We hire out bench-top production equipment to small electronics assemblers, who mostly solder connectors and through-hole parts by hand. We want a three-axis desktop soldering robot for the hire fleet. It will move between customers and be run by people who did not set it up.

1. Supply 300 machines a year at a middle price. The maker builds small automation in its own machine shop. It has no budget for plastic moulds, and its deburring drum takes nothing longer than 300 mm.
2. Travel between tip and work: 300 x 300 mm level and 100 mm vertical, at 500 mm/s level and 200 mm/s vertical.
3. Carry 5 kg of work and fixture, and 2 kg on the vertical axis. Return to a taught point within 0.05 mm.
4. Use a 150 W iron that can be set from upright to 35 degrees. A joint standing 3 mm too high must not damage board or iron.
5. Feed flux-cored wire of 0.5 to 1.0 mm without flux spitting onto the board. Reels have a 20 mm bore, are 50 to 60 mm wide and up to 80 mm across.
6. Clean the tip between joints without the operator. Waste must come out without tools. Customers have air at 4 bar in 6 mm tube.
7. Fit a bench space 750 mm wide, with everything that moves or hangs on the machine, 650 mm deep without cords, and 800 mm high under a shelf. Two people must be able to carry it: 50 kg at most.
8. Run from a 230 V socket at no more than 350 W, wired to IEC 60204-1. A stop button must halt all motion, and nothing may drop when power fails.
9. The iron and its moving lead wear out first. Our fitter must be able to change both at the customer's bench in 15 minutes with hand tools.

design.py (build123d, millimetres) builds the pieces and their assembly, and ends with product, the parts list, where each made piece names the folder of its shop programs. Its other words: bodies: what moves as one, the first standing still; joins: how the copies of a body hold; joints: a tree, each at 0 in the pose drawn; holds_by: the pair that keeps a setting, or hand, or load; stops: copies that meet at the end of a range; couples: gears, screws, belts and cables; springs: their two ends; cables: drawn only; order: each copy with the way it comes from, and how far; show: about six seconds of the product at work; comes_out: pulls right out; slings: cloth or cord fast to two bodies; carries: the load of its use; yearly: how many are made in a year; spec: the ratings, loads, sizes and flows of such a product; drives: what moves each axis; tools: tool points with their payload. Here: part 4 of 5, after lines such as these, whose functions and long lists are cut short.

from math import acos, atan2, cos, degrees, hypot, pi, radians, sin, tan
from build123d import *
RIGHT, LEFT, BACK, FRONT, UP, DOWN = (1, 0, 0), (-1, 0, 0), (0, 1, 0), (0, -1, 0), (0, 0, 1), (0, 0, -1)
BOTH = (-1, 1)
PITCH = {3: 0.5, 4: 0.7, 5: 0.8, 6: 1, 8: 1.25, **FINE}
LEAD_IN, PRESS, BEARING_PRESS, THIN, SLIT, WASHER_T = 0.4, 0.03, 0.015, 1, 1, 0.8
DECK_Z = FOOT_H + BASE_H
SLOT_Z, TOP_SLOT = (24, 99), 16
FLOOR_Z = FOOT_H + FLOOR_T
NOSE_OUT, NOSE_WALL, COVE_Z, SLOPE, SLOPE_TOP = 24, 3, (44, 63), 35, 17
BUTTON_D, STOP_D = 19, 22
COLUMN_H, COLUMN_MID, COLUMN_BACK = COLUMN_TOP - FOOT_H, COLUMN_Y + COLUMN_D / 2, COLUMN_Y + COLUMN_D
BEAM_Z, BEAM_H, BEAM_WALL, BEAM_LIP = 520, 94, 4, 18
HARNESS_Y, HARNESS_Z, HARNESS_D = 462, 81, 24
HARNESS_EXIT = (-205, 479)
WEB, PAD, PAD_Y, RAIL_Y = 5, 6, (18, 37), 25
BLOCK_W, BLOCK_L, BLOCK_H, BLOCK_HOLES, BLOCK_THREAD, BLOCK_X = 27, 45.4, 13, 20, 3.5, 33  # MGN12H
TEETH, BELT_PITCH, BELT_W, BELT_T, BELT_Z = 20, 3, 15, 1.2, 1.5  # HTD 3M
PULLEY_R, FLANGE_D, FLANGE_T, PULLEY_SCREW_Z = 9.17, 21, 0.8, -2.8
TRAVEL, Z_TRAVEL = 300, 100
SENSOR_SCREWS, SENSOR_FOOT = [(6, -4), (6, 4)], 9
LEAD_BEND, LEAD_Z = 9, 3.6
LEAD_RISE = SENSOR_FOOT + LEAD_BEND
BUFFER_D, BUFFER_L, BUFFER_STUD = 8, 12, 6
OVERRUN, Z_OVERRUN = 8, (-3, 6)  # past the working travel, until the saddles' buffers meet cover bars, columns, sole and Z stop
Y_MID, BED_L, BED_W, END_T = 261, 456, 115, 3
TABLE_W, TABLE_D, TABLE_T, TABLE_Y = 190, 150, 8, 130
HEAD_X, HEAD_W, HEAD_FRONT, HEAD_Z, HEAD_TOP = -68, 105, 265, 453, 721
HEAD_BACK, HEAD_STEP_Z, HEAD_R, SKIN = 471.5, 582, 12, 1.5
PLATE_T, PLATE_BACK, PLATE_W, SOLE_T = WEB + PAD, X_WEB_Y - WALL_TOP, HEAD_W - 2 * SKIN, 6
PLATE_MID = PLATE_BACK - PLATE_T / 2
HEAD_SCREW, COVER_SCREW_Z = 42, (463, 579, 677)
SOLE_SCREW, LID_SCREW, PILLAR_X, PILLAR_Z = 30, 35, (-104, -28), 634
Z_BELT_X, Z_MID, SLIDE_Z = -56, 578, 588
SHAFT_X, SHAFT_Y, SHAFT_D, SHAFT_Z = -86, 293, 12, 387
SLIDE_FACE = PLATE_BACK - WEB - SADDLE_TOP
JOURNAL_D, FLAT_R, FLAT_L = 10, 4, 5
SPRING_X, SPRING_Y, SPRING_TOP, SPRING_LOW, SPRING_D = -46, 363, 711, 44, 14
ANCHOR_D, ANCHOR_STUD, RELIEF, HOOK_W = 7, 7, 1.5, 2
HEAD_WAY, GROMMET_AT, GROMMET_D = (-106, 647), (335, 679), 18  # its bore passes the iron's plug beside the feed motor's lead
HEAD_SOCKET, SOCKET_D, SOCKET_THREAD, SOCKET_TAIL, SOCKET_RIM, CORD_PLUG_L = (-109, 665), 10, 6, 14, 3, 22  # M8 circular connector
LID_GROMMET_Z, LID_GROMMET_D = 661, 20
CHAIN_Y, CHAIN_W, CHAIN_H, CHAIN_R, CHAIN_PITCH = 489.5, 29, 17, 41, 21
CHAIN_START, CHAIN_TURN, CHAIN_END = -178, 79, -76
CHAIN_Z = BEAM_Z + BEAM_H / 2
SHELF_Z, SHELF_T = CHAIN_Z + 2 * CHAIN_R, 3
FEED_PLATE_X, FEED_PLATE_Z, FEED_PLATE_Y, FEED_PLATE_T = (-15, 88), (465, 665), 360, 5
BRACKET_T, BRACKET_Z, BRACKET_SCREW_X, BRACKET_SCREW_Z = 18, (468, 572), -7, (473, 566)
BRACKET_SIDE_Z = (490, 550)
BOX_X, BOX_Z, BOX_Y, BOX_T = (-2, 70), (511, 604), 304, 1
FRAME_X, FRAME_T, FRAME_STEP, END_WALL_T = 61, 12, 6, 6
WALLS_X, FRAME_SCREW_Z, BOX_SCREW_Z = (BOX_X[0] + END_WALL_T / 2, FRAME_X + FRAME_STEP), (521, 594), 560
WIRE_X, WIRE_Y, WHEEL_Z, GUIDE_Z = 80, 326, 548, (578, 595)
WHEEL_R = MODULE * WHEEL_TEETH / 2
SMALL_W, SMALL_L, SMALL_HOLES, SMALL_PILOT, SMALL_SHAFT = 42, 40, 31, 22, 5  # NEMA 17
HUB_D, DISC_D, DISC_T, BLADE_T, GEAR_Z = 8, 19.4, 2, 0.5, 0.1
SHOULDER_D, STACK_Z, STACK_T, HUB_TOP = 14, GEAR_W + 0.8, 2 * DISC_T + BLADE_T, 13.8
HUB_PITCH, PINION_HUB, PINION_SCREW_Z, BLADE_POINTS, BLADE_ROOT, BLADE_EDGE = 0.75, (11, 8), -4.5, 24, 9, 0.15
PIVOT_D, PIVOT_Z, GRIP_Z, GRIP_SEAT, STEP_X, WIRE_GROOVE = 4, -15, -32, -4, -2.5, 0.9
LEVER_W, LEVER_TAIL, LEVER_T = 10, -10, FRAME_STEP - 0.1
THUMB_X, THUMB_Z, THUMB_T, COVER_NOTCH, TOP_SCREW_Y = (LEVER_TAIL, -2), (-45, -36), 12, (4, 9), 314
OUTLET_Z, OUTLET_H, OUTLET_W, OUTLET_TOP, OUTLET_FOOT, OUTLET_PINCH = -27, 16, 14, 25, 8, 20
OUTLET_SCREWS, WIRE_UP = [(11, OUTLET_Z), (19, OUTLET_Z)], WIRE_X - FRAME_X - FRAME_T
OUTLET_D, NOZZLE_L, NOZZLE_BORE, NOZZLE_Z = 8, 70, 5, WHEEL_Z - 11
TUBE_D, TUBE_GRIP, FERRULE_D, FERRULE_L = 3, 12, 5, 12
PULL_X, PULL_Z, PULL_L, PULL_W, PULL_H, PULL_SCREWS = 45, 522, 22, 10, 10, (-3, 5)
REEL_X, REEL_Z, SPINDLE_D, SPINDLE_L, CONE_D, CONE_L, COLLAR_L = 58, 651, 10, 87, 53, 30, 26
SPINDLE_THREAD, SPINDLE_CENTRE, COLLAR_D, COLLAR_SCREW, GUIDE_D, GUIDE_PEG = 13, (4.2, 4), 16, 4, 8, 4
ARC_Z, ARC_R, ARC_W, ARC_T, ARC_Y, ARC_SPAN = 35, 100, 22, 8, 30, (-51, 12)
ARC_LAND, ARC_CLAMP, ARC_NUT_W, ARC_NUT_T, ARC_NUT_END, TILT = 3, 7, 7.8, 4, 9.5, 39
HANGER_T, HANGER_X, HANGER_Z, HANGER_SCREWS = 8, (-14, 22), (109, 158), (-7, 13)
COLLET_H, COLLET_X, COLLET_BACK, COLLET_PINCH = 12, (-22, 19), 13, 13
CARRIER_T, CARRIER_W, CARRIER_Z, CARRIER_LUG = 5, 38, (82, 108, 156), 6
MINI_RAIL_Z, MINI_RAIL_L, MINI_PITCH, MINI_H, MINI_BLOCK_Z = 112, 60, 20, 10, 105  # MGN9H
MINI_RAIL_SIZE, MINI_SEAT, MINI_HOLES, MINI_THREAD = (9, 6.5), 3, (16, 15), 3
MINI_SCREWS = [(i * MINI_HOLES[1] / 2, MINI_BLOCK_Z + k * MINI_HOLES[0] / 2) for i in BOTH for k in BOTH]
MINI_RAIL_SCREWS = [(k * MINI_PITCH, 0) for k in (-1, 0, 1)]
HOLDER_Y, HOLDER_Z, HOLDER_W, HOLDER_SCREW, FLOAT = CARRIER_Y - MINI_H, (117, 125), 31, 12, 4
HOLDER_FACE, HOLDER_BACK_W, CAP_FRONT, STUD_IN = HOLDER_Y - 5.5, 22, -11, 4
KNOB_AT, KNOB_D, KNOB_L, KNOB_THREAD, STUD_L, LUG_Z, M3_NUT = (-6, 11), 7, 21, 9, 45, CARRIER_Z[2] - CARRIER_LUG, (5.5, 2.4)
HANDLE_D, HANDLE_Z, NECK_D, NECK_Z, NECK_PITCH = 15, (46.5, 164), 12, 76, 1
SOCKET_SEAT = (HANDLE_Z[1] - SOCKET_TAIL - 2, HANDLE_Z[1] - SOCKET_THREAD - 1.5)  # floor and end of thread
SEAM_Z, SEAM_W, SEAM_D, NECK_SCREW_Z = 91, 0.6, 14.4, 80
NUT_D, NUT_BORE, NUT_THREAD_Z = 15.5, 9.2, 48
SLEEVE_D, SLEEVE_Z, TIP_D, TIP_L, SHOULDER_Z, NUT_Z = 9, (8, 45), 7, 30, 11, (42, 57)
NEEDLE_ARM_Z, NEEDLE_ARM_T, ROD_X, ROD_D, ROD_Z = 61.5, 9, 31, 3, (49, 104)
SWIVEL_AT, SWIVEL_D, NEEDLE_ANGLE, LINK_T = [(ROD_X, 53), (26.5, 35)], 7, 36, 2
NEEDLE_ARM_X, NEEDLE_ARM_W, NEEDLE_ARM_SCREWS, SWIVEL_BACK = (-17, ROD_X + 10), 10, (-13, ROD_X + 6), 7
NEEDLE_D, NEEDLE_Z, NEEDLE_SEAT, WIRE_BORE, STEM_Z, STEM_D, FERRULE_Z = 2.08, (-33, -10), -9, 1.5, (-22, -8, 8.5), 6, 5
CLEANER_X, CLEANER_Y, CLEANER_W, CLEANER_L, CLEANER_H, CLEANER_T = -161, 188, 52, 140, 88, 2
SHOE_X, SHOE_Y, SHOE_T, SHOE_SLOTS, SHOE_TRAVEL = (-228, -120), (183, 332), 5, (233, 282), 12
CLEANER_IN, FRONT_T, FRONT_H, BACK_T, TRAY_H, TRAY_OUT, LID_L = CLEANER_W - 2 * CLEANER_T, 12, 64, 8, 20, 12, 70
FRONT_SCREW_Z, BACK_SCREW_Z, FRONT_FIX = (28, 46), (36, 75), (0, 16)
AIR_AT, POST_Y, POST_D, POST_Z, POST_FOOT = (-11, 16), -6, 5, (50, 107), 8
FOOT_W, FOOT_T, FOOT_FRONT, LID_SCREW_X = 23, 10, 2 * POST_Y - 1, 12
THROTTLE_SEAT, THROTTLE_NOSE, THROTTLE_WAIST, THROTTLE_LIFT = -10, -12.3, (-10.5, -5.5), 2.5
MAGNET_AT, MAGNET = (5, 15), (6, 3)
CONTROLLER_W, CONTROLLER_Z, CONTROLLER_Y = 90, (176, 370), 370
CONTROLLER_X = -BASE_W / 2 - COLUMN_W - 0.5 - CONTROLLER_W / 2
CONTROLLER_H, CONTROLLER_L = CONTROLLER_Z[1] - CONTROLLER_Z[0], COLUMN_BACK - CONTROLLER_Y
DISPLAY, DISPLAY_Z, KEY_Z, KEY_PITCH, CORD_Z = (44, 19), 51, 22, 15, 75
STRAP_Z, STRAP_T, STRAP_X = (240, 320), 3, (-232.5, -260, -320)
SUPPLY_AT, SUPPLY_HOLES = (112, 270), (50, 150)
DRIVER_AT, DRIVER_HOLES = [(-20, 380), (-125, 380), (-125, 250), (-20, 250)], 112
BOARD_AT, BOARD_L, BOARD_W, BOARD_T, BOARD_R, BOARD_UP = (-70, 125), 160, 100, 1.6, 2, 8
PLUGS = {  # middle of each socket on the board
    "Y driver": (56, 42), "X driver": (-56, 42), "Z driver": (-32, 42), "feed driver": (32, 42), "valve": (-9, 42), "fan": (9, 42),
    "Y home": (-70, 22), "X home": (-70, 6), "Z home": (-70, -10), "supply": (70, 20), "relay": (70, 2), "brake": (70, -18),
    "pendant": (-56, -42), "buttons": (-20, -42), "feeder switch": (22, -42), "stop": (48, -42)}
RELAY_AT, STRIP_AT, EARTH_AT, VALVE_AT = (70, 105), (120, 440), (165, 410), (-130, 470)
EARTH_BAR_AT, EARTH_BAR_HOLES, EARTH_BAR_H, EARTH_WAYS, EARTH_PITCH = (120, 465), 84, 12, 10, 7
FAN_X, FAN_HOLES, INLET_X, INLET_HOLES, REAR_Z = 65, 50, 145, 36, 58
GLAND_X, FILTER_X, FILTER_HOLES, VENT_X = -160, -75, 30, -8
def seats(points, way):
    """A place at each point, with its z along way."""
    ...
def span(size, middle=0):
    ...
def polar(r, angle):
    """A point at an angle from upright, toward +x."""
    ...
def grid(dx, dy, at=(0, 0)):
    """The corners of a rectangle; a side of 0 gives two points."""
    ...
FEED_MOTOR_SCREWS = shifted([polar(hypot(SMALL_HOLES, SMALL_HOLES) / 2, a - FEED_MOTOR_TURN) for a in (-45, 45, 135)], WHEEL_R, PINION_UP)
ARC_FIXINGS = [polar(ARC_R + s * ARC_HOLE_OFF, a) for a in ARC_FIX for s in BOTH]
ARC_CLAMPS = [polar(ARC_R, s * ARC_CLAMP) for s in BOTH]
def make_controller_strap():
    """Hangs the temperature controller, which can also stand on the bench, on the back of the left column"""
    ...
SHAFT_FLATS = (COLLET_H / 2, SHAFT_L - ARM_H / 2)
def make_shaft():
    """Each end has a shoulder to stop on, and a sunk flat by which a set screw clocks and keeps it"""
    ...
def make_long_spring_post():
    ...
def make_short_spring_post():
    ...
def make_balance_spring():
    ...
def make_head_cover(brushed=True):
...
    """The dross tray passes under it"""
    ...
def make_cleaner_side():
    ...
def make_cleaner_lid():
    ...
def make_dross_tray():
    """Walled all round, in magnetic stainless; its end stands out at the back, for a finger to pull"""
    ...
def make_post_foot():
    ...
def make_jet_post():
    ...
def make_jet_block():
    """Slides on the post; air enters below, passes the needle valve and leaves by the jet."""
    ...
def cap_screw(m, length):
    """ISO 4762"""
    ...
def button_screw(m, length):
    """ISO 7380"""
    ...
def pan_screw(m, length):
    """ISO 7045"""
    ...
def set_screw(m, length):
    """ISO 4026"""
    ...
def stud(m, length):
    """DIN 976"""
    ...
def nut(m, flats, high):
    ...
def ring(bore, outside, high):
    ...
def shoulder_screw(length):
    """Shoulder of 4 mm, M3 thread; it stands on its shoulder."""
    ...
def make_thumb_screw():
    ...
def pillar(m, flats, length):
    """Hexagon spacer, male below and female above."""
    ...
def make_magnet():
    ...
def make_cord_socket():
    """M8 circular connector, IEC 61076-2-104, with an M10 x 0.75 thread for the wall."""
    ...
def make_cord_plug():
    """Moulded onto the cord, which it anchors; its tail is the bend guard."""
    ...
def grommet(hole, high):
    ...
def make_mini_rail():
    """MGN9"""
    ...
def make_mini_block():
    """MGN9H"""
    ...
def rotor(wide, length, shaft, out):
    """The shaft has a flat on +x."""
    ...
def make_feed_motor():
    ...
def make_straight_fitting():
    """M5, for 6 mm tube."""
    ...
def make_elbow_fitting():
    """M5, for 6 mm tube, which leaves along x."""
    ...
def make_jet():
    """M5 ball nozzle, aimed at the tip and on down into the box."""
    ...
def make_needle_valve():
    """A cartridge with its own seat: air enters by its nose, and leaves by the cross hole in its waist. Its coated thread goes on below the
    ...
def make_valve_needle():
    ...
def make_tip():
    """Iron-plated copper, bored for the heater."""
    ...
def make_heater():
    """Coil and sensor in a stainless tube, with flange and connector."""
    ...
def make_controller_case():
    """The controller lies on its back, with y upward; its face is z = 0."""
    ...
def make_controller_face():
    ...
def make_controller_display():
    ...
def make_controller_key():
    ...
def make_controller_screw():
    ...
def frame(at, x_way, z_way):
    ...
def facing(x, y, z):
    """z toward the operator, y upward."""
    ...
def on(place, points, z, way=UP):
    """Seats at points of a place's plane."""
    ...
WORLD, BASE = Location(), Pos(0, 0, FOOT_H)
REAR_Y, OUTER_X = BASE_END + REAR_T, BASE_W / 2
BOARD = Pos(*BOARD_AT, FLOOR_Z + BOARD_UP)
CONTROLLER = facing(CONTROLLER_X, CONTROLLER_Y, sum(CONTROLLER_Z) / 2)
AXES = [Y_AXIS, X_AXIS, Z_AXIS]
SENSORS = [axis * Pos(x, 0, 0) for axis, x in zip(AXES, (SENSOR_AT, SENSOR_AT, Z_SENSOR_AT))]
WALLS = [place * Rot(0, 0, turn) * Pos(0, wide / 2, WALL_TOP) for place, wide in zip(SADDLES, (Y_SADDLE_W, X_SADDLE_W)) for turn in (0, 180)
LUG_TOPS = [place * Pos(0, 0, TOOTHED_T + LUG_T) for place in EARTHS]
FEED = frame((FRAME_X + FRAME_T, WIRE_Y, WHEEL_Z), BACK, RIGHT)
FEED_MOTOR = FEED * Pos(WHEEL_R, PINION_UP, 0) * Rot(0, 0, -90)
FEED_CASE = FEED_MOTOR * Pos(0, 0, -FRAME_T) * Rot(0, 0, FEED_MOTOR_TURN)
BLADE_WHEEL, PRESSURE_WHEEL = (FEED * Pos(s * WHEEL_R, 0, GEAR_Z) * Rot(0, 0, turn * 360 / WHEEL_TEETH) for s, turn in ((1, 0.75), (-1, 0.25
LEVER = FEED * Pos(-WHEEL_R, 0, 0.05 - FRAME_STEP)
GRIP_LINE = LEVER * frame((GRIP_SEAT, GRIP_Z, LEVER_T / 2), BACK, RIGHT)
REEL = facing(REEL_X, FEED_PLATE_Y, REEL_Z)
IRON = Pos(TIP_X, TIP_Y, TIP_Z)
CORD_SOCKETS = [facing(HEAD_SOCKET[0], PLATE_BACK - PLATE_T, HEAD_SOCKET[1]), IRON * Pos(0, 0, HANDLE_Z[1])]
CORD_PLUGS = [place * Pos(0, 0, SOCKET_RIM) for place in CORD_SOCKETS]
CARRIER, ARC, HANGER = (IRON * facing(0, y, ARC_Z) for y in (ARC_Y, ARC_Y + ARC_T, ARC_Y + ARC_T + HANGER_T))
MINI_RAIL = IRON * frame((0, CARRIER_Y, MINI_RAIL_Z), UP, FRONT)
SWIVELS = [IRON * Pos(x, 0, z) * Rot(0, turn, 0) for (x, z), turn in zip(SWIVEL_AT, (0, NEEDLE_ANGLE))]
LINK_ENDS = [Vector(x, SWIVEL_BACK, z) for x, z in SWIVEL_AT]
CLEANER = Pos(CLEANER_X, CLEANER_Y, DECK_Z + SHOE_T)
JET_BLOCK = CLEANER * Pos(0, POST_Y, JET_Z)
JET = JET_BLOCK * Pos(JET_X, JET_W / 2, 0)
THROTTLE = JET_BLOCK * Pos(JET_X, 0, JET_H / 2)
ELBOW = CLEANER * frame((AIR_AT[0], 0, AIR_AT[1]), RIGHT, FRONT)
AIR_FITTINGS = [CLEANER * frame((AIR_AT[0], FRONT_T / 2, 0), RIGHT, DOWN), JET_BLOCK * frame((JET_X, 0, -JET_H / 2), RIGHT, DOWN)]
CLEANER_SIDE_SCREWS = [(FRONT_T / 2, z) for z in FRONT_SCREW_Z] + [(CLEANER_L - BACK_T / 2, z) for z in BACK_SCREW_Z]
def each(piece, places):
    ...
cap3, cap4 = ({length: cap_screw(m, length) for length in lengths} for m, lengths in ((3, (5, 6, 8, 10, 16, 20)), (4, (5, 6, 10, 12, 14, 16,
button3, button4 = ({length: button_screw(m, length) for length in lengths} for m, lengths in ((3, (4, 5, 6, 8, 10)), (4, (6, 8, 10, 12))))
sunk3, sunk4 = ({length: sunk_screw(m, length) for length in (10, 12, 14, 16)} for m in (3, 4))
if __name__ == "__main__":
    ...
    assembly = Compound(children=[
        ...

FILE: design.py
        Pos(SHAFT_X, SHAFT_Y, SHAFT_Z) * make_shaft(),  # Shaft-1
        facing(SPRING_X, PLATE_BACK - PLATE_T, SPRING_TOP) * make_long_spring_post(),  # Long spring post-1
        facing(SPRING_X, SLIDE_FACE, SLIDE_Z - SPRING_LOW) * make_short_spring_post(),  # Short spring post-1
        Pos(SPRING_X, SPRING_Y, SLIDE_Z - SPRING_LOW + ANCHOR_D / 2) * make_balance_spring(),  # Balance spring-1
        *each(pillar(4, 7, HEAD_BACK - SKIN - PLATE_BACK), seats([(x, PLATE_BACK, PILLAR_Z) for x in PILLAR_X], BACK)),  # Lid pillar
        frame((HEAD_X, HEAD_FRONT + SKIN, HEAD_TOP), LEFT, DOWN) * make_head_lid(),  # Head lid-1
        *each(button3[8], on(WORLD, grid(2 * LID_SCREW, 0, (HEAD_X, PLATE_MID)), HEAD_TOP)),  # Lid screw
        frame((HEAD_X, HEAD_BACK, SHELF_Z), LEFT, DOWN) * make_chain_shelf(),  # Chain shelf-1
        *each(button4[10], seats([(x, HEAD_BACK + SHELF_T, PILLAR_Z) for x in PILLAR_X], BACK)),  # Shelf screw

        frame((HEAD_X, HEAD_FRONT, HEAD_Z), LEFT, BACK) * make_head_cover(),  # Head cover-1
        *each(pan_screw(3, 6), [p for s in BOTH for p in seats([(HEAD_X + s * HEAD_W / 2, PLATE_MID, z) for z in COVER_SCREW_Z], (s, 0, 0))]),  # Head cover screw
        frame((HEAD_X + HEAD_W / 2, *GROMMET_AT), BACK, RIGHT) * grommet(GROMMET_D, 4),  # Grommet-1
        frame((HEAD_WAY[0], HEAD_BACK, LID_GROMMET_Z), RIGHT, BACK) * grommet(LID_GROMMET_D, 2),  # Lid grommet-1
        # Feeder and reel holder
        Pos(HEAD_X + PLATE_W / 2, FEED_PLATE_Y + FEED_PLATE_T, BRACKET_Z[0]) * make_feeder_bracket(),  # Feeder bracket-1
        *each(cap_screw(4, 25), seats([(HEAD_X + PLATE_W / 2 + BRACKET_T, PLATE_MID, z) for z in BRACKET_SIDE_Z], RIGHT)),  # Bracket screw
        facing(FEED_PLATE_X[0], FEED_PLATE_Y + FEED_PLATE_T, FEED_PLATE_Z[0]) * make_feeder_plate(),  # Feeder plate-1
        *each(button4[12], seats([(BRACKET_SCREW_X, FEED_PLATE_Y, z) for z in BRACKET_SCREW_Z], FRONT)),  # Feeder plate screw
        FEED * make_feeder_frame(),  # Feeder frame-1
        frame((BOX_X[0] + END_WALL_T, WIRE_Y, WHEEL_Z), BACK, RIGHT) * make_feeder_end(),  # Feeder end-1
        *each(sunk3[10], seats([(x, FEED_PLATE_Y + FEED_PLATE_T, z) for x in WALLS_X for z in FRAME_SCREW_Z], BACK)),  # Frame screw
        frame((sum(BOX_X) / 2, BOX_Y, sum(BOX_Z) / 2), LEFT, BACK) * make_feeder_cover(),  # Feeder cover-1
        *each(pan_screw(3, 6), seats([(x, BOX_Y, BOX_SCREW_Z) for x in WALLS_X], FRONT) + on(WORLD, [(x, TOP_SCREW_Y) for x in WALLS_X], BOX_Z[1])),  # Feeder cover screw
        frame((PULL_X - PULL_W / 2, BOX_Y, PULL_Z), UP, RIGHT) * make_cover_pull(),  # Cover pull-1
        *each(button3[5], seats([(PULL_X, BOX_Y + BOX_T, PULL_Z + z) for z in PULL_SCREWS], BACK)),  # Pull screw
        FEED_CASE * make_feed_motor(),  # Feed motor-1
        FEED_MOTOR * Pos(0, 0, -FRAME_T) * rotor(SMALL_W, SMALL_L, SMALL_SHAFT, 20),  # Feed rotor-1
        *each(sunk3[16], on(FEED, FEED_MOTOR_SCREWS, 0)),  # Feed motor screw
        FEED_MOTOR * Pos(0, 0, GEAR_Z) * make_pinion(),  # Pinion-1
        FEED_MOTOR * frame((SMALL_SHAFT / 2 + 2.5, 0, GEAR_Z + PINION_SCREW_Z), BACK, RIGHT) * set_screw(3, 3),  # Pinion screw-1
        *each(make_feed_gear(), [BLADE_WHEEL, PRESSURE_WHEEL]),  # Feed gear
        *each(make_blade_disc(), [BLADE_WHEEL * Pos(0, 0, STACK_Z + z) for z in (0, DISC_T + BLADE_T)]),  # Blade disc
        BLADE_WHEEL * Pos(0, 0, STACK_Z + DISC_T) * make_blade(),  # Blade-1
        PRESSURE_WHEEL * Pos(0, 0, STACK_Z) * make_grooved_wheel(),  # Grooved wheel-1
        *each(nut(HUB_D, 13, 4), [place * Pos(0, 0, STACK_Z + STACK_T) for place in (BLADE_WHEEL, PRESSURE_WHEEL)]),  # Wheel nut
        *each(shoulder_screw(14), [FEED * Pos(WHEEL_R, 0, 0), LEVER * Pos(0, 0, LEVER_T)]),  # Wheel stud
        LEVER * make_pressure_lever(),  # Pressure lever-1
        FEED * Pos(-WHEEL_R, PIVOT_Z, -FRAME_STEP) * shoulder_screw(FRAME_STEP),  # Lever pivot-1
        GRIP_LINE * make_grip_spring(),  # Grip spring-1
        GRIP_LINE * Rot(180, 0, 0) * Pos(0, 0, 4) * set_screw(4, 4),  # Grip screw-1
        *each(make_wire_guide(), [FEED * Pos(0, z - WHEEL_Z, 0) for z in GUIDE_Z]),  # Wire guide
        FEED * Pos(0, OUTLET_Z, 0) * make_outlet_block(),  # Outlet block-1
        *each(cap3[16], on(FEED, OUTLET_SCREWS, OUTLET_FOOT)),  # Outlet screw
        FEED * frame((-OUTLET_W / 2, OUTLET_Z, OUTLET_PINCH), BACK, LEFT) * make_thumb_screw(),  # Thumb screw-1
        Pos(WIRE_X, WIRE_Y, NOZZLE_Z) * make_outlet_nozzle(),  # Outlet nozzle-1
        REEL * make_reel_spindle(),  # Reel spindle-1
        REEL * frame((0, 0, -FEED_PLATE_T), RIGHT, DOWN) * cap_screw(5, 16),  # Spindle screw-1
        *each(make_reel_cone(), [REEL * Pos(0, 0, k * CONE_L) for k in (0, 1)]),  # Reel cone
        REEL * Pos(0, 0, 2 * CONE_L + 0.2) * make_reel_collar(),  # Reel collar-1
        REEL * frame((0, -SPINDLE_D / 2 - 3, 2 * CONE_L + 0.2 + COLLAR_SCREW), RIGHT, FRONT) * set_screw(3, 3),  # Collar screw-1
        # Iron mount
        Pos(SHAFT_X, SHAFT_Y, SHAFT_Z) * make_shaft_clamp(),  # Shaft clamp-1
        frame((SHAFT_X + COLLET_PINCH, SHAFT_Y + COLLET_BACK, SHAFT_Z + COLLET_H / 2), RIGHT, BACK) * cap4[20],  # Shaft clamp screw-1
        frame((SHAFT_X - FLAT_R - 16, SHAFT_Y, SHAFT_Z + SHAFT_FLATS[0]), BACK, LEFT) * set_screw(4, 16),  # Clamp set screw-1
        HANGER * make_hanger(),  # Hanger-1
        *each(sunk4[16], on(HANGER, [(x, HANGER_Z[1] - COLLET_H / 2 - ARC_Z) for x in HANGER_SCREWS], HANGER_T)),  # Hanger screw
        ARC * make_arc(),  # Arc-1
        *each(sunk3[14], on(HANGER, ARC_FIXINGS, 0, DOWN)),  # Arc screw
        ARC * Pos(0, 0, ARC_T - ARC_LAND - ARC_NUT_T) * make_arc_nut(),  # Arc nut-1
        CARRIER * make_iron_carrier(),  # Iron carrier-1
        *each(cap4[12], on(CARRIER, ARC_CLAMPS, CARRIER_T)),  # Tilt screw
        MINI_RAIL * make_mini_rail(),  # Float rail-1
        *each(cap3[6], on(MINI_RAIL, MINI_RAIL_SCREWS, MINI_SEAT)),  # Float rail screw
        MINI_RAIL * Pos(MINI_BLOCK_Z - MINI_RAIL_Z, 0, 0) * make_mini_block(),  # Float block-1
        IRON * make_iron_holder(),  # Iron holder-1
        *each(button3[8], [IRON * seat for seat in seats([(x, HOLDER_FACE, z) for x, z in MINI_SCREWS], FRONT)]),  # Holder screw
        IRON * Pos(*KNOB_AT, HOLDER_Z[1]) * make_float_spring(),  # Float spring-1
        IRON * Pos(*KNOB_AT, HOLDER_Z[1] - STUD_IN + STUD_L) * stud(3, STUD_L),  # Float stud-1
        IRON * Pos(*KNOB_AT, CARRIER_Z[2]) * nut(3, *M3_NUT),  # Float nut-1
        IRON * Pos(*KNOB_AT, CARRIER_Z[2] + M3_NUT[1]) * make_float_knob(),  # Float knob-1
        IRON * make_holder_cap(),  # Holder cap-1
        *each(cap3[20], [IRON * facing(s * HOLDER_SCREW, CAP_FRONT, sum(HOLDER_Z) / 2) for s in BOTH]),  # Holder cap screw
        IRON * facing(0, CAP_FRONT, sum(HOLDER_Z) / 2) * cap3[5],  # Handle screw-1
        # Iron and wire needle
        IRON * make_iron_handle(),  # Iron handle-1
        IRON * facing(0, -HANDLE_D / 2, NECK_SCREW_Z) * button3[4],  # Tip earth screw-1
        *each(make_cord_socket(), CORD_SOCKETS),  # Cord socket
        *each(make_cord_plug(), CORD_PLUGS),  # Cord plug
        IRON * make_heater(),  # Heater-1
        IRON * make_tip(),  # Tip-1
        IRON * make_iron_sleeve(),  # Iron sleeve-1
        IRON * make_iron_nut(),  # Iron nut-1
        IRON * Pos(0, 0, NEEDLE_ARM_Z) * make_needle_arm(),  # Needle arm-1
        *each(cap3[10], [IRON * facing(x, -NEEDLE_ARM_W / 2, NEEDLE_ARM_Z + NEEDLE_ARM_T / 2) for x in NEEDLE_ARM_SCREWS]),  # Needle arm screw
        IRON * Pos(ROD_X, 0, ROD_Z[0]) * make_needle_rod(),  # Needle rod-1
        *each(make_swivel(), [place * Rot(90, 0, 0) for place in SWIVELS]),  # Swivel
        *each(cap3[5], [place * facing(0, -ROD_D / 2 - 5, 0) for place in SWIVELS]),  # Swivel screw
        IRON * frame((LINK_ENDS[0] + LINK_ENDS[1]) / 2, LINK_ENDS[0] - LINK_ENDS[1], BACK) * make_needle_link(),  # Needle link-1
        *each(button3[6], [place * frame((0, SWIVEL_BACK + LINK_T, 0), RIGHT, BACK) for place in SWIVELS]),  # Link screw
        SWIVELS[1] * make_needle_holder(),  # Needle holder-1
        SWIVELS[1] * Pos(0, 0, NEEDLE_Z[0]) * ring(1.6, NEEDLE_D + PRESS, NEEDLE_Z[1] - NEEDLE_Z[0]),  # Needle-1
        SWIVELS[1] * Pos(0, 0, FERRULE_Z) * make_tube_ferrule(),  # Tube ferrule-1
        # Tip cleaner
        CLEANER * make_cleaner_shoe(),  # Cleaner shoe-1
        *each(button_screw(6, 12), on(WORLD, [(TOP_SLOT - OUTER_X, y) for y in SHOE_SLOTS], DECK_Z + SHOE_T)),  # Shoe screw
        CLEANER * make_cleaner_front(),  # Cleaner front-1
        *each(sunk4[12], on(CLEANER, [(x, FRONT_T / 2) for x in FRONT_FIX], -SHOE_T, DOWN)),  # Cleaner screw
        CLEANER * Pos(0, CLEANER_L, 0) * make_cleaner_back(),  # Cleaner back-1
        *each(make_cleaner_side(), [CLEANER * frame((x, 0, 0), BACK, RIGHT) for x in (-CLEANER_W / 2, CLEANER_IN / 2)]),  # Cleaner side
        *each(button3[6], [CLEANER * seat for s in BOTH for seat in seats([(s * CLEANER_W / 2, y, z) for y, z in CLEANER_SIDE_SCREWS], (s, 0, 0))]),  # Cleaner side screw
        CLEANER * Pos(0, CLEANER_L, CLEANER_H - CLEANER_T) * make_cleaner_lid(),  # Cleaner lid-1
        *each(button3[6], on(CLEANER, grid(2 * LID_SCREW_X, 0, (0, CLEANER_L - BACK_T / 2)), CLEANER_H)),  # Cleaner lid screw
        CLEANER * Pos(0, FRONT_T, 0) * make_dross_tray(),  # Dross tray-1
        CLEANER * facing(MAGNET_AT[0], FRONT_T, MAGNET_AT[1]) * make_magnet(),  # Tray magnet-1
        CLEANER * Pos(0, 0, POST_Z[0]) * make_post_foot(),  # Post foot-1
        *each(cap3[20], [CLEANER * facing(s * POST_FOOT, FOOT_FRONT, POST_Z[0] + FOOT_T / 2) for s in BOTH]),  # Post foot screw
        CLEANER * Pos(0, POST_Y, POST_Z[0]) * make_jet_post(),  # Jet post-1
        *each(set_screw(3, 4), [CLEANER * facing(0, POST_Y - POST_D / 2 - 4, POST_Z[0] + FOOT_T / 2), JET_BLOCK * frame((-POST_D / 2 - 4, 0, 0), BACK, LEFT)]),  # Post screw
        JET_BLOCK * make_jet_block(),  # Jet block-1
        JET * make_jet(),  # Jet-1
        THROTTLE * make_needle_valve(),  # Needle valve-1
        THROTTLE * make_valve_needle(),  # Valve needle-1
        *each(make_straight_fitting(), AIR_FITTINGS),  # Air fitting
        ELBOW * make_elbow_fitting(),  # Air elbow-1
        # Temperature controller
        CONTROLLER * make_controller_case(),  # Controller case-1
        CONTROLLER * make_controller_face(),  # Controller face-1
        CONTROLLER * make_controller_display(),  # Controller display-1
        *each(make_controller_key(), [CONTROLLER * Pos(k * KEY_PITCH, KEY_Z, 0) for k in (-1, 0, 1)]),  # Controller key
        *each(make_controller_screw(), on(CONTROLLER, [(s * 41, z) for s in BOTH for z in (-93, KEY_Z, 93)], 0)),  # Controller stud
        facing(STRAP_X[0], COLUMN_BACK + STRAP_T, sum(STRAP_Z) / 2) * make_controller_strap(),  # Controller strap-1
        *each(button_screw(5, 8), seats([(x, COLUMN_BACK + STRAP_T, z) for x in STRAP_X for z in STRAP_Z], BACK)),  # Strap screw
    ])


# The product

def of(name, first=1, last=None):
    """The names of copies first to last."""
    return [f"{name}-{k}" for k in range(first, (last or first) + 1)]


def one(*names):
    return [f"{name}-1" for name in names]


PER_AXIS = {"Rail screw": (18, 18, 5), "Guide block": (4, 4, 2), "Block screw": (16, 16, 8), "Motor washer": (4, 4, 4), "Motor screw": (4, 4, 4), "Tension screw": (4, 4, 4),
            "Saddle wall": (2, 2, 0), "Wall screw": (4, 4, 0), "Dowel": (2, 2, 0), "Buffer": (4, 4, 2), "Buffer stud": (4, 4, 2),
            "Axis motor": (1, 1, 0), "Axis rotor": (1, 1, 0), **dict.fromkeys(("Z motor", "Z rotor", "Z brake"), (0, 0, 1)),
            **dict.fromkeys(("Jaw screw", "Inner ring", "Outer ring", "Idler spacer", "Belt clamp screw", "Flag screw", "Sensor screw"), (2, 2, 2))}
AXIS_NAMES, AXIS_BELTS, AXIS_SADDLES = ("y", "x", "z"), of("Belt", 1, 2) + one("Z belt"), one("Y saddle", "X saddle", "Z slide")
AXIS_RAILS, AXIS_ON, AXIS_MOVES = [of("Rail", 1, 2), of("Rail", 3, 4), one("Z rail")], ("frame", "frame", "head"), ("table", "head", "slide")


def share(k, *names):
    """The copies that belong to axis k."""
    counts = [(name, PER_AXIS.get(name, (1, 1, 1))) for name in names]
    return [f"{name}-{sum(n[:k]) + i + 1}" for name, n in counts for i in range(n[k])]


def point(place, x=0, y=0, z=0):
    return [round(v, 2) for v in (place * Pos(x, y, z)).position]


def way(place, local=UP):
    return [round(v, 4) for v in (place * Pos(*local)).position - place.position]


def thread(male, d, pitch, start, end):
    return {"male": male, "d": d, "pitch": pitch, "from": list(start), "to": list(end)}


def tapped(m, points, z, depth):
    return [thread(False, m, PITCH[m], (x, y, z), (x, y, z - depth)) for x, y in points]


def made(material, finish, *names, **more):
    return {name: {"folder": name.lower().replace(" ", "_"), "material": material, "finish": finish, **more} for name in names}


def unit(name, material, finish, grams, *threads, **more):
    return {"bought": name, "material": material, "finish": finish, "grams": grams, **({"threads": list(threads)} if threads else {}), **more}


def put(copies, direction, travel=60):
    return {"put": copies, "from": list(direction), "travel": travel}


def along(copies, *moves):
    return {"put": copies, "path": [list(move) for move in moves]}


def group(name, *steps):
    return {"group": name, "steps": list(steps)}


def first(*copies):
    return {"put": list(copies)}


def axis_steps(k):
    """Rails, motor, idler, belt and saddle of axis k, onto its web."""
    name, up, down, run = AXIS_NAMES[k], way(AXES[k]), way(AXES[k], DOWN), way(AXES[k], RIGHT)
    inner, outer, spacers = share(k, "Inner ring"), share(k, "Outer ring"), share(k, "Idler spacer")
    buffers = [list(pair) for pair in zip(share(k, "Buffer"), share(k, "Buffer stud"))]
    return [
        put(AXIS_RAILS[k], up), put(share(k, "Rail screw"), up),
        put(share(k, "Guide block")[::2], run, 480), put(share(k, "Guide block")[1::2], run, 480),
        group(f"{name} motor", first(*share(k, "Axis motor", "Axis rotor", "Z motor", "Z rotor", "Z brake")), put(share(k, "Pulley"), up), put(share(k, "Pulley screw"), run),
              put(share(k, "Motor plate"), up), put(share(k, "Motor washer"), down, 80), put(share(k, "Motor screw"), down, 80)),
        put([f"@{name} motor"], down, 100), put(share(k, "Tension screw"), down, 100),
        group(f"{name} idler", first(*share(k, "Idler")), put([inner[0], outer[0]], up), put(spacers[1:], up), put([inner[1], outer[1]], up),
              put(share(k, "Idler pin"), up), put(spacers[:1], down)),
        put([f"@{name} idler"], up),
        put(share(k, "Home sensor"), up), put(share(k, "Sensor screw", "Sensor bush"), up),
        # The closed belt is slipped over both pulleys, and tensioned by sliding the motor
        {"put": AXIS_BELTS[k:k + 1], "in_place": "wound"},
        put(share(k, "Belt clamp"), up), put(share(k, "Belt jaw"), up), put(share(k, "Jaw screw"), way(AXES[k], BACK)),
        group(f"{name} saddle", first(AXIS_SADDLES[k]), put(share(k, "Home flag"), down), put(share(k, "Flag screw"), down),
              *[put(pair, way(AXES[k], LEFT if 2 * i < len(buffers) else RIGHT)) for i, pair in enumerate(buffers)],
              *([put(of("Arm dowel", 1, 2), up), put(one("Shaft arm"), up), put(of("Arm screw", 1, 2), down), put(one("Short spring post"), up)] if k == 2 else [])),
        put([f"@{name} saddle"], up), put(share(k, "Block screw", "Belt clamp screw"), up, 150),
        *[step for i, wall in enumerate(share(k, "Saddle wall")) for out in [way(WALLS[2 * k + i], BACK)]
          for step in (put([wall], out, 200), put(share(k, "Wall screw")[2 * i:2 * i + 2], out, 200))],
        *[put(share(k, "Dowel"), up)] * (k < 2)]


def cable(d, finish, *corners, radius=None):
    """A cable along corners (x, y, z), rounded off; a body's name among them holds those that follow."""
    body, stops, through = "frame", [], []
    for corner in corners:
        if isinstance(corner, str):
            body = corner
        else:
            stops.append((body, Vector(*corner)))
    legs = [b - a for (_, a), (_, b) in zip(stops, stops[1:])]
    spot = lambda body, at, leg: [body, [round(v, 1) for v in at], [round(v, 3) for v in leg.normalized()]]
    through.append(spot(*stops[0], legs[0]))
    for k, ((body, at), before, after) in enumerate(zip(stops[1:], legs, legs[1:])):
        room = min(before.length * (0.5 if k else 1), after.length * (0.5 if k < len(legs) - 2 else 1))
        cut = min((radius or 4 * d) * tan(radians(before.get_angle(after)) / 2), room)
        for p, leg in ((at - before.normalized() * cut, before), (at + after.normalized() * cut, after)):
            if (p - Vector(*through[-1][1])).length > 1 and (p - stops[-1][1]).length > 1:
                through.append(spot(body, p, leg))
    return {"d": d, "finish": finish, "through": through + [spot(*stops[-1], legs[-1])]}


def arch(d, finish, start, end, z):
    """Up from one terminal, across at height z and down to the other."""
    return cable(d, finish, start, (*start[:2], z), (*end[:2], z), end)


def plug(name, pin=0):
    return point(BOARD, PLUGS[name][0] + 1.25 * pin, PLUGS[name][1], BOARD_T + 7)


def terminal(k, y):
    return DRIVER_AT[k][0] + 31, DRIVER_AT[k][1] + y, FLOOR_Z + 31


def strip(k):
    return STRIP_AT[0] + 11 * k - 27.5, STRIP_AT[1], FLOOR_Z + 11


def earth_bar(k):
    return EARTH_BAR_AT[0] + EARTH_PITCH * (k - (EARTH_WAYS - 1) / 2), EARTH_BAR_AT[1], FLOOR_Z + EARTH_BAR_H - 2


def supply(k):
    return SUPPLY_AT[0] + 12 * k - 36, SUPPLY_AT[1] - 99, FLOOR_Z + 20


def relay(i, k):
    return RELAY_AT[0] + 9 * i, RELAY_AT[1] + 8 * k, FLOOR_Z + 36


def into_sensor(k):
    """In one bend through the bush in the web, under the flag's way, to the foot of home sensor k."""
    return [point(SENSORS[k], x, 0, LEAD_Z) for x in (LEAD_RISE, SENSOR_FOOT)]


def earth_lead(k, *corners):
    """From the earth bar to lug k."""
    return cable(2.5, EARTH_CORE, *corners, point(LUG_TOPS[k], -30, 0, 1.2), point(LUG_TOPS[k], -12, 0, 1.2))


def riser(start, z, dy, low):
    """From a terminal in the base up the left column into the beam; motor leads lie low in the holes, sensor leads high."""
    y, x, dz = HARNESS_Y + dy, -OUTER_X - (16 if low else 10), -3 if low else 4
    return [start, (*start[:2], z), (-150, y, z), (-178, y, HARNESS_Z + dz), (x, y, HARNESS_Z + dz), (x, y, BEAM_Z - dz)]


def chain_run(lane):
    """Out of the beam, round the drag chain and into the back of the head; the two thin leads, 1 and 4, lie one on the other."""
    across, lift = ((-1.5, 0), (-0.5, 1.6), (0.5, 0), (1.5, 0), (-0.5, -1.6))[lane]
    (x, y), z, lane_y = HARNESS_EXIT, CHAIN_Z + CHAIN_H / 2 + lift, CHAIN_Y + 5.4 * across
    dx, dy = ((3, -4), (-2, -4), (3, 3), (-3, 4), (-5, -1))[lane]
    loop = [(CHAIN_TURN + px, lane_y, z + CHAIN_R - lift + pz) for px, pz in (polar((CHAIN_R - lift) / cos(radians(15)), 165 - 30 * k) for k in range(6))]
    wx, wz = HEAD_WAY[0] + (3, 3, -2.5, -2.5, 0)[lane], LID_GROMMET_Z + (2, -3.5, 1.5, -4, 5.7)[lane]
    return [(x + dx, HARNESS_Y + 5.4 * across, BEAM_Z + 3), (x + dx, y + dy, BEAM_Z + 28), (x + dx, y + dy, z + 1), (CHAIN_START, lane_y, z), *loop,
            "head", (CHAIN_END, lane_y, z + 2 * (CHAIN_R - lift)), (wx, lane_y, wz), (wx, 450, wz)]


def out_of_head(s):
    """Across the head and out by the grommet on the right, above or below its middle."""
    return [(x, GROMMET_AT[0], GROMMET_AT[1] + 2.7 * s) for x in (-85, -40)]


SILVER, BRIGHT, BLACK = "#dcdde1 anodised aluminium", "#b9bbc0 anodised aluminium", "#141416 paint"
EXTRUDED, PLATE, SHEET, STAINLESS, TURNED_STAINLESS, BRASS = "aluminium 6063-T6", "aluminium 6061-T6", "aluminium 5052-H32", "stainless steel 304", "stainless steel 303", "brass C360"
TURNED_STEEL = "free-cutting steel 11SMnPb30"
CORD, GREY_CORD, EARTH_CORE, AIR, PAIR = "black rubber", "grey plastic", "#9bc53d plastic", "#d8dde2 plastic", ((-1, "red plastic"), (1, "black plastic"))
STEPPER, FEED_STEPPER = "NEMA 23 stepper motor 57 x 54, 1.8 deg, 1.2 N m, 2.8 A", "NEMA 17 stepper motor 42 x 40, 1.8 deg, 0.4 N m, 1.5 A"
HEAT_CONTROL, DRIVER, FOOT = "high-frequency soldering temperature controller 230 V 150 W, to 500 C, with over-temperature cut-out", "stepper driver DM542, 20 to 50 V, 4.2 A", "levelling foot M8, 38 mm"
STOP_BUTTON, ROCKER = "emergency stop mushroom head 22 mm, twist release", "lit rocker switch KCD4, 2 poles, 250 V 16 A, "
BRAKE_STEPPER, BUFFER = STEPPER + ", with power-off brake 1 N m, 24 V 8 W", "rubber buffer 8 x 12, 65 Shore A, with M3 x 6 stud"
THROTTLE_VALVE = "needle throttle cartridge M5, 1.6 mm seat, with coated thread"
# Set screws, shoulder screws, idler pins, spring posts, buffers, float stud, wheel nuts and the screws of all that moves go in with medium thread locker.
SCREWS = {
    "ISO4762 M3x6": ["Float rail screw"], "ISO4762 M3x5": ["Swivel screw", "Handle screw"], "ISO4762 M3x8": ["Block screw"],
    "ISO4762 M3x10": ["Rail screw", "Belt clamp screw", "Needle arm screw"], "ISO4762 M3x16": ["Outlet screw"],
    "ISO4762 M3x20": ["Valve screw", "Holder cap screw", "Post foot screw"], "ISO4762 M4x5": ["Deck bond screw"], "ISO4762 M4x6": ["Bond screw"], "ISO4762 M4x10": ["Bed screw", "Earth screw", "Unit screw", "Motor screw"],
    "ISO4762 M4x12": ["Tension screw", "Tilt screw", "Bush screw"], "ISO4762 M4x14": ["Supply screw"], "ISO4762 M4x16": ["Beam screw", "Arm screw"],
    "ISO4762 M4x20": ["Head screw", "Shaft clamp screw"], "ISO4762 M4x25": ["Bracket screw"], "ISO4762 M4x30": ["Z stop screw"], "ISO4762 M5x16": ["Spindle screw"],
    "ISO4762 M5x20": ["Arm pinch screw"], "ISO4762 M6x12": ["Column bolt"],
    "ISO7380 M3x5": ["Pull screw", "Chain screw"], "ISO7380 M3x8": ["End cap screw", "Lid screw", "Inlet screw", "Holder screw"], "ISO7380 M3x10": ["Jaw screw"],
    "ISO7380 M3x4": ["Tip earth screw"], "ISO7380 M3x6": ["Board screw", "Flag screw", "Sensor screw", "Link screw", "Cleaner side screw", "Cleaner lid screw"],
    "ISO7380 M4x6": ["Beam back screw"], "ISO7380 M4x8": ["Regulator screw", "Column cap screw", "Panel bond screw"], "ISO7380 M4x10": ["Rear panel screw", "Fan screw", "Shelf screw"],
    "ISO7380 M4x12": ["Feeder plate screw"], "ISO7380 M5x8": ["Strap screw"], "ISO7380 M6x12": ["Shoe screw"],
    "ISO7045 M3x6": ["Head cover screw", "Feeder cover screw"], "ISO7045 M3x10": ["Bar screw"], "ISO7045 M3x18": ["Plug screw"],
    "ISO7045 M4x8": ["X cover screw"], "ISO7045 M4x10": ["End plate screw"],
    "ISO10642 M3x10": ["Y cover screw", "Frame screw"], "ISO10642 M3x14": ["Arc screw"], "ISO10642 M3x16": ["Feed motor screw"], "ISO10642 M4x10": ["Deck screw"],
    "ISO10642 M4x12": ["Sole screw", "Cleaner screw"], "ISO10642 M4x16": ["Wall screw", "Table screw", "Hanger screw"], "ISO10642 M5x16": ["Floor screw"],
    "ISO4026 M3x3": ["Pinion screw", "Collar screw"], "ISO4026 M3x4": ["Post screw"], "ISO4026 M4x4": ["Pulley screw", "Grip screw"],
    "ISO4026 M4x8": ["Arm set screw"], "ISO4026 M4x16": ["Clamp set screw"],
    "ISO2338 3x8": ["Dowel", "Deck dowel", "Arm dowel"], "ISO2338 5x8": ["Column dowel"], "ROD M3x45": ["Float stud"], "ISO7089 M4": ["Motor washer"],
    "ISO4035 M3": ["Jack nut"], "ISO4032 M3": ["Inlet nut", "Float nut"], "ISO4032 M4": ["Bond nut"], "ISO4032 M8": ["Foot nut"], "ISO4035 M8x0.75": ["Wheel nut"], "ISO4035 M12x1.5": ["Gland nut"]}
M5_NIPPLE = thread(True, 5, 0.8, (0, 0, 0), (0, 0, -3.5))
M3_STUD = thread(True, 3, 0.5, (0, 0, 0), (0, 0, -5))
BELT_RADIUS = TEETH * BELT_PITCH / (2 * pi)
THROTTLE_SHUT = -360 * THROTTLE_LIFT / PITCH[3]
Y_RANGE, X_RANGE = (list(span(TRAVEL + 2 * OVERRUN, middle)) for middle in (Y_MID - TABLE_Y, -HEAD_X))
Z_RANGE = [end + more for end, more in zip(span(Z_TRAVEL, Z_MID - SLIDE_Z), Z_OVERRUN)]
HOLDING, RUNNING = 840, (490, 490, 595)  # N mm at the motor, at rest and at each axis's top speed, with the current turned down by 30 %

product = {
    "name": "Three-axis desktop soldering robot",
    "yearly": 300,
    "pieces": {
        **made(EXTRUDED, SILVER, "Front profile", "Left side", "Right side", "Left column", "Right column", "Beam", "X cover", "Y bed"),
        **made(PLATE, SILVER, "Floor", "Y saddle", "X saddle", "Z slide", "Saddle wall", "Belt clamp", "Cover bar", "Head plate", "Head sole", "Shaft arm", "Z stop",
               "Feeder bracket", "Feeder plate", "Feeder frame", "Cover pull", "Pressure lever", "Outlet block", "Outlet nozzle", "Reel collar", "Shaft clamp", "Hanger", "Arc",
               "Iron carrier", "Iron holder", "Holder cap", "Needle arm", "Post foot", "Jet block"),
        **made(PLATE, BRIGHT, "Table", "Cleaner shoe"),
        **made(PLATE, "#141416 anodised aluminium", "Feeder end", "Cleaner front", "Cleaner back"),
        **made(SHEET, SILVER, "Column cap", "Beam back", "Y cover", "Chain shelf"),
        **made(SHEET, "#a4a6ac anodised aluminium", "Head cover", "Head lid", "Y end plate"),
        **made("steel DC01", BLACK, "Feeder cover", "Cleaner side", "Cleaner lid"),
        **made("steel DC01", "zinc steel", "Rear panel", "Home flag"),
        **made("mild steel S235", "zinc steel", "Motor plate", "Belt jaw", "Arc nut", "Controller strap"),
        **made(STAINLESS, "#d0d1d5 stainless steel", "Deck", "End cap", "Needle link"),

        **made("stainless steel 430", "#d0d1d5 stainless steel", "Dross tray"),
        **made(TURNED_STAINLESS, "stainless steel", "Idler spacer", "Wire guide", "Reel spindle", "Iron sleeve", "Swivel"),
        **made(TURNED_STEEL, "steel", "Idler pin", threads=[thread(True, 5, 0.8, (0, 0, -WEB - 1), (0, 0, 2))]),
        **made(TURNED_STEEL, "zinc steel", "Long spring post", "Short spring post", threads=[thread(True, 4, 0.7, (0, 0, -ANCHOR_STUD), (0, 0, -RELIEF))]),
        **made(TURNED_STAINLESS, "stainless steel", "Iron nut", threads=[thread(False, NECK_D, NECK_PITCH, (0, 0, NUT_THREAD_Z), (0, 0, NUT_Z[1]))]),
        **made(TURNED_STAINLESS, "stainless steel", "Iron handle", threads=[thread(True, NECK_D, NECK_PITCH, (0, 0, HANDLE_Z[0] + 2), (0, 0, NUT_Z[1] + 2)),
                                                                           thread(False, SOCKET_D, PITCH[SOCKET_D], (0, 0, HANDLE_Z[1]), (0, 0, SOCKET_SEAT[1]))]),
        **made(TURNED_STAINLESS, "stainless steel", "Needle holder", threads=[thread(True, 3, 0.5, (0, 0, FERRULE_Z - 1), (0, 0, STEM_Z[2]))]),
        **made(PLATE, SILVER, "Tube ferrule", threads=[thread(False, 3, 0.5, (0, 0, 0), (0, 0, FERRULE_L))]),
        **made("hardened shaft steel", "chrome", "Shaft", "Needle rod", "Jet post"),
        **made(BRASS, "brass", "Feed gear", "Pinion", "Blade disc", "Grooved wheel", "Float knob"),
        **made("spring steel", "steel", "Blade", "Balance spring", "Float spring", "Grip spring"),
        **made("acetal (POM)", "#1fa83c plastic", "Reel cone"),
        **made("FR4", "green", "Control board"),
        **{name: {"bought": standard, "finish": "zinc steel"} for standard, names in SCREWS.items() for name in names},
        "Inner ring": {"bought": "BEARING 695"}, "Outer ring": {"bought": "BEARING 695"}, "Gland": {"bought": "GLAND M12", "finish": "black plastic"}, "Tray magnet": {"bought": "MAGNET 6x3"},
        "Foot pad": unit(FOOT, "rubber", "black rubber", 10),
        "Foot stud": unit(FOOT, "steel", "blackened steel", 40, thread(True, 8, 1.25, (0, 0, 13), (0, 0, FLOOR_Z))),
        "Slot nut": unit("slot nut M6 for slot 6, with sprung ball", "steel", "zinc steel", 5, *tapped(6, [(0, 0)], 0, 5)),
        "Button": unit("stainless push button 19 mm, momentary, 24 V 2 A", STAINLESS, "stainless steel", 18, thread(True, BUTTON_D, 1, (0, 0, 0), (0, 0, -16))),
        "Button nut": unit("panel nut M19 x 1", "brass", "nickel", 3, thread(False, BUTTON_D, 1, (0, 0, 0), (0, 0, 3))),
        "Stop collar": unit(STOP_BUTTON, "PA6", "#f2c80f plastic", 14, thread(True, STOP_D, 1.5, (0, 0, 0), (0, 0, -16))),
        "Stop head": unit(STOP_BUTTON, "PA6", "#d81e28 plastic", 9),
        "Stop contacts": unit("contact block 2 NC with ring nut, 250 V 10 A", "PA6", "black plastic", 25, thread(False, STOP_D, 1.5, (0, 0, -NOSE_WALL), (0, 0, -17))),
        "Feeder switch": unit(ROCKER + "green", "PA6", "black plastic", 12), "Green rocker": unit(ROCKER + "green", "PC", "#12a060 plastic", 2),
        "Mains switch": unit(ROCKER + "red", "PA6", "black plastic", 12), "Red rocker": unit(ROCKER + "red", "PC", "#d01418 plastic", 2),
        "Pendant socket": unit("DE-9 panel socket", "steel", "zinc steel", 8),
        "Rocker plug": unit("insulating housing with four 6.3 receptacles, for KCD4, 250 V 16 A", "PA6 V0", "white plastic", 8),
        "Earth bar": unit("brass earth bar, 10 ways", "brass", "brass", 70),
        "Cord socket": unit("M8 panel socket, 4 poles and shield, 60 V 4 A", "brass", "nickel", 5, thread(True, SOCKET_D, PITCH[SOCKET_D], (0, 0, 0), (0, 0, -SOCKET_THREAD)),
                            thread(False, 8, 1, (0, 0, SOCKET_RIM), (0, 0, SOCKET_RIM - 7))),
        "Cord plug": unit("moulded M8 plug with bend guard, on a shielded four-core robot cord, 60 V 4 A", "PA6", "black plastic", 4, thread(True, 8, 1, (0, 0, 0), (0, 0, -6))),
        "Jack screw": unit("D-sub jack screw M3", "brass", "nickel", 1, thread(True, 3, 0.5, (0, 0, 0), (0, 0, -6)), *tapped(3, [(0, 0)], 6, 5)),
        "Pendant plug": unit("DE-9 plug of the teach pendant's cord", "PVC", "#1c3f94 plastic", 20),
        "Supply": unit("enclosed power supply 230 V to 24 V 5 A 120 W", "aluminium", "aluminium", 660, *tapped(4, grid(*SUPPLY_HOLES), 5, 5)),
        "Driver": unit(DRIVER, "aluminium", "black paint", 260), "Driver terminals": unit(DRIVER, "PA6", "#2e9e52 plastic", 20),
        "Motor relay": unit("flange relay, coil 24 V 0.9 W, contact 30 A", "PBT-GF30", "black plastic", 35),
        "Terminal strip": unit("barrier terminal strip, 6 ways, 600 V 15 A, with cover", "PC", "black plastic", 45),
        "Earth lug": unit("ring terminal M4", "copper", "tin", 1), "Toothed washer": unit("toothed lock washer M4, DIN 6798 A", "steel", "zinc steel", 0.15),
        "Air valve": unit("2/2 solenoid valve 24 V 2.5 W, 0.7 MPa, for 6 mm tube", "aluminium", "aluminium", 90),
        "Air regulator": unit("air filter regulator 0.05 to 0.7 MPa, for 6 mm tube", "aluminium", "grey paint", 180, *tapped(4, grid(FILTER_HOLES, 0), 8, 8)),
        "Board pillar": unit("hexagon spacer M3 x 8, male and female", "brass", "brass", 2, thread(True, 3, 0.5, (0, 0, 0), (0, 0, -6)), *tapped(3, [(0, 0)], BOARD_UP, 6)),
        "Lid pillar": unit("hexagon spacer M4 x 65, male and female", "brass", "nickel", 22, thread(True, 4, 0.7, (0, 0, 0), (0, 0, -8)), *tapped(4, [(0, 0)], 65, 8)),
        "Fan": unit("fan 60 x 15, 24 V 2 W", "PBT-GF30", "black plastic", 40, *tapped(4, grid(FAN_HOLES, FAN_HOLES), 15, 15)),
        "Mains inlet": unit("IEC C14 inlet with filter and 4 A fuse, 250 V", "PA6", "black plastic", 55),
        "Drag chain": unit("drag chain 12 x 22, R 41, with end brackets", "PA6", "#1b1b1d plastic", 130),
        "Rail": unit("MGN12 guide rail, 430 long", "steel", "steel", 279), "Z rail": unit("MGN12 guide rail, 230 long", "steel", "steel", 149),
        "Shaft bush": unit("flanged linear ball bush LMH12UU", "steel", "steel", 68),
        "Guide block": unit("MGN12H ball guide block", "steel", "steel", 54, *tapped(3, grid(BLOCK_HOLES, BLOCK_HOLES), BLOCK_H, BLOCK_THREAD)),
        "Float rail": unit("MGN9 guide rail, 60 long", "steel", "steel", 23),
        "Float block": unit("MGN9H ball guide block", "steel", "steel", 26, *tapped(3, grid(*MINI_HOLES), MINI_H, MINI_THREAD)),
        "Buffer": unit(BUFFER, "rubber", "black rubber", 0.7), "Buffer stud": unit(BUFFER, "steel", "zinc steel", 0.7, thread(True, 3, 0.5, (0, 0, 0), (0, 0, -BUFFER_STUD))),
        "Harness bush": unit("push-in rubber cable bush for a 24 mm hole", "rubber", "black rubber", 1), "Deck bush": unit("push-in rubber cable bush for a 14 mm hole", "rubber", "black rubber", 1),
        "Beam bush": unit("push-in rubber cable bush for a 20 mm hole", "rubber", "black rubber", 1), "Sensor bush": unit("push-in rubber cable bush for an 11 mm hole", "rubber", "black rubber", 0.4),
        "Grommet": unit("rubber grommet for an 18 mm hole, 14 mm bore", "rubber", "black rubber", 1), "Lid grommet": unit("rubber grommet for a 20 mm hole", "rubber", "black rubber", 1),
        "Axis motor": unit(STEPPER, "steel", "black paint", 540), "Axis rotor": unit(STEPPER, "steel", "steel", 160),
        "Z motor": unit(BRAKE_STEPPER, "steel", "black paint", 540), "Z rotor": unit(BRAKE_STEPPER, "steel", "steel", 200), "Z brake": unit(BRAKE_STEPPER, "steel", "black paint", 180),
        "Feed motor": unit(FEED_STEPPER, "steel", "black paint", 230, *tapped(3, grid(SMALL_HOLES, SMALL_HOLES), 0, 4.5)), "Feed rotor": unit(FEED_STEPPER, "steel", "steel", 50),
        "Pulley": unit("timing pulley HTD 3M, 20 teeth, for 15 mm belt, bore 8", "aluminium", "aluminium", 11, thread(False, 4, 0.7, (8, 0, PULLEY_SCREW_Z), (3.5, 0, PULLEY_SCREW_Z))),
        "Idler": unit("toothed idler pulley HTD 3M, 20 teeth, for 15 mm belt, bore 13", "aluminium", "aluminium", 6),
        "Belt": unit("timing belt HTD 852-3M-15", "rubber", "black rubber", 30), "Z belt": unit("timing belt HTD 462-3M-15", "rubber", "black rubber", 16),
        "Home sensor": unit("slotted photoelectric sensor, 6 mm gap, 5 to 24 V, NPN", "PBT-GF30", "black plastic", 3),
        "Wheel stud": unit("shoulder screw 4 x 14, M3", "steel", "steel", 2, M3_STUD), "Lever pivot": unit("shoulder screw 4 x 6, M3", "steel", "steel", 1.5, M3_STUD),
        "Thumb screw": unit("knurled thumb screw M3 x 12", "brass", "brass", 2.5, thread(True, 3, 0.5, (0, 0, 0), (0, 0, -12))),
        "Tip": unit("soldering tip, iron-plated copper, 7 x 30", "copper", "nickel", 5),
        "Heater": unit("high-frequency heating element 48 V 150 W with thermocouple", STAINLESS, "stainless steel", 9),
        "Needle": unit("stainless needle tube 14 G, 2.11 x 1.6", STAINLESS, "stainless steel", 0.25),
        "Air fitting": unit("push-in fitting M5, 6 mm tube", "brass", "#2a58c8 plastic", 4, M5_NIPPLE),
        "Air elbow": unit("push-in elbow M5, 6 mm tube", "brass", "#2a58c8 plastic", 6, M5_NIPPLE),
        "Jet": unit("swivel ball air nozzle M5, 2 mm bore", "brass", "nickel", 3, thread(True, 5, 0.8, (0, 0, 0), (0, -3.5, 0))),
        "Needle valve": unit(THROTTLE_VALVE, "brass", "brass", 2, thread(True, 5, 0.8, (0, 0, 0), (0, 0, THROTTLE_WAIST[1])), *tapped(3, [(0, 0)], 2, 6)),
        "Valve needle": unit(THROTTLE_VALVE, "brass", "brass", 1, thread(True, 3, 0.5, (0, 0, 2.2 + THROTTLE_LIFT), (0, 0, -1.2))),
        "Controller case": unit(HEAT_CONTROL, "steel", "#d4d5d8 paint", 2400, *tapped(5, [(x - CONTROLLER_X, z - sum(CONTROLLER_Z) / 2) for x in STRAP_X[1:] for z in STRAP_Z], 8 - CONTROLLER_L, 8)),
        "Controller face": unit(HEAT_CONTROL, "aluminium", "#0e1a16 paint", 90), "Controller display": unit(HEAT_CONTROL, "PC", "#77777f plastic", 5),
        "Controller key": unit(HEAT_CONTROL, "ABS", "#7fb2d4 plastic", 0.5), "Controller stud": unit(HEAT_CONTROL, "steel", "zinc steel", 0.2),
    },
    "bodies": {
        "frame": one("Floor"),
        **{AXIS_MOVES[k]: AXIS_SADDLES[k:k + 1] + share(k, "Guide block", "Block screw", "Belt clamp", "Belt clamp screw", "Belt jaw", "Jaw screw", "Buffer", "Buffer stud",
                                                       "Home flag", "Flag screw", "Saddle wall", "Wall screw", "Dowel") + more
           for k, more in enumerate((
               one("Table") + of("Table screw", 1, 4),
               share(2, "Rail screw", "Z motor", "Z brake", "Motor plate", "Motor washer", "Motor screw", "Tension screw", "Inner ring", "Idler spacer", "Idler pin", "Home sensor", "Sensor screw", "Sensor bush")
               + one("Z rail", "Z belt", "Head plate", "Head sole", "Shaft bush", "Long spring post", "Balance spring", "Head lid", "Chain shelf", "Head cover", "Grommet", "Lid grommet", "Feeder bracket", "Feeder plate",
                     "Feeder frame", "Feeder end", "Feeder cover", "Cover pull", "Feed motor", "Wheel stud", "Lever pivot", "Grip spring", "Outlet block", "Thumb screw", "Outlet nozzle",
                     "Reel spindle", "Spindle screw", "Reel collar", "Collar screw", "Z stop", "Cord socket", "Cord plug")
               + [copy for name in ("Sole screw", "Lid pillar", "Lid screw", "Shelf screw", "Bracket screw", "Feeder plate screw", "Bush screw", "Z stop screw", "Pull screw", "Wire guide", "Outlet screw", "Reel cone") for copy in of(name, 1, 2)]
               + of("Head screw", 1, 4) + of("Head cover screw", 1, 6) + of("Frame screw", 1, 4) + of("Feeder cover screw", 1, 4) + of("Feed motor screw", 1, 3) + of("Chain screw", 3, 4),
               one("Shaft arm", "Arm pinch screw", "Arm set screw", "Shaft", "Short spring post", "Shaft clamp", "Shaft clamp screw", "Clamp set screw", "Hanger", "Arc")
               + of("Arm screw", 1, 2) + of("Arm dowel", 1, 2) + of("Hanger screw", 1, 2) + of("Arc screw", 1, 4)))},
        **{f"{name} rotor": share(k, "Axis rotor", "Z rotor", "Pulley", "Pulley screw") for k, name in enumerate(AXIS_NAMES)},
        **{f"{name} idler": share(k, "Idler", "Outer ring") for k, name in enumerate(AXIS_NAMES)},
        "carrier": one("Iron carrier", "Arc nut", "Float rail", "Float spring") + of("Tilt screw", 1, 2) + of("Float rail screw", 1, 3),
        "iron": one("Float block", "Iron holder", "Float stud", "Float nut", "Float knob", "Holder cap", "Handle screw", "Iron handle", "Heater", "Tip", "Iron sleeve", "Iron nut", "Needle arm", "Needle rod", "Needle link", "Needle holder", "Needle", "Tube ferrule", "Tip earth screw")
        + of("Cord socket", 2) + of("Cord plug", 2) + of("Holder screw", 1, 4) + [copy for name in ("Holder cap screw", "Needle arm screw", "Swivel", "Swivel screw", "Link screw") for copy in of(name, 1, 2)],
        "feed rotor": one("Feed rotor", "Pinion", "Pinion screw"),
        "blade wheel": one("Feed gear", "Blade", "Wheel nut") + of("Blade disc", 1, 2),
        "lever": one("Pressure lever", "Grip screw") + of("Wheel stud", 2),
        "pressure wheel": one("Grooved wheel") + of("Feed gear", 2) + of("Wheel nut", 2),
        "tray": one("Dross tray"),
        "needle": one("Valve needle"),
    },
    "joins": [
        *[[ring_copy, f"Idler-{k + 1}", "press"] for k in range(3) for ring_copy in share(k, "Outer ring")],
        # The dowels are m6 in H7, which is at most a light press; blind holes shut them in, and those in through holes go in with retaining compound
        *[[pin, f"Saddle wall-{2 * k + 1}", "press"] for k in range(2) for pin in share(k, "Dowel")],
        *[[pin, seat, "press"] for pins, seat in ((of("Arm dowel", 1, 2), "Z slide-1"), (of("Deck dowel", 1, 2), "Left side-1"), (of("Deck dowel", 3, 4), "Y bed-1"),
                                                  (of("Column dowel", 1, 2), "Left side-1"), (of("Column dowel", 3, 4), "Right side-1")) for pin in pins],
        ["Harness bush-1", "Left side-1", "press"], ["Harness bush-2", "Left column-1", "press"], ["Tray magnet-1", "Cleaner front-1", "glue"],
        ["Rocker plug-1", "Feeder switch-1", "press"], ["Rocker plug-2", "Mains switch-1", "press"],
        *[[guide, "Feeder frame-1", "press"] for guide in of("Wire guide", 1, 2)],
        *[[*share(k, "Sensor bush"), web, "press"] for k, web in enumerate(one("Y bed", "Beam", "Head plate"))],
        ["Deck bush-1", "Deck-1", "press"], ["Beam bush-1", "Beam-1", "press"], ["Needle-1", "Needle holder-1", "press"],
        ["Feeder switch-1", "Front profile-1", "snap"], ["Mains switch-1", "Front profile-1", "snap"], ["Grommet-1", "Head cover-1", "snap"], ["Lid grommet-1", "Head lid-1", "snap"],
        ["Shaft-1", "Shaft arm-1", "clamp"], ["Shaft-1", "Shaft clamp-1", "clamp"], ["Iron handle-1", "Iron holder-1", "clamp"],
        ["Iron handle-1", "Needle arm-1", "clamp"], ["Needle rod-1", "Needle arm-1", "clamp"], ["Outlet nozzle-1", "Outlet block-1", "clamp"],
    ],
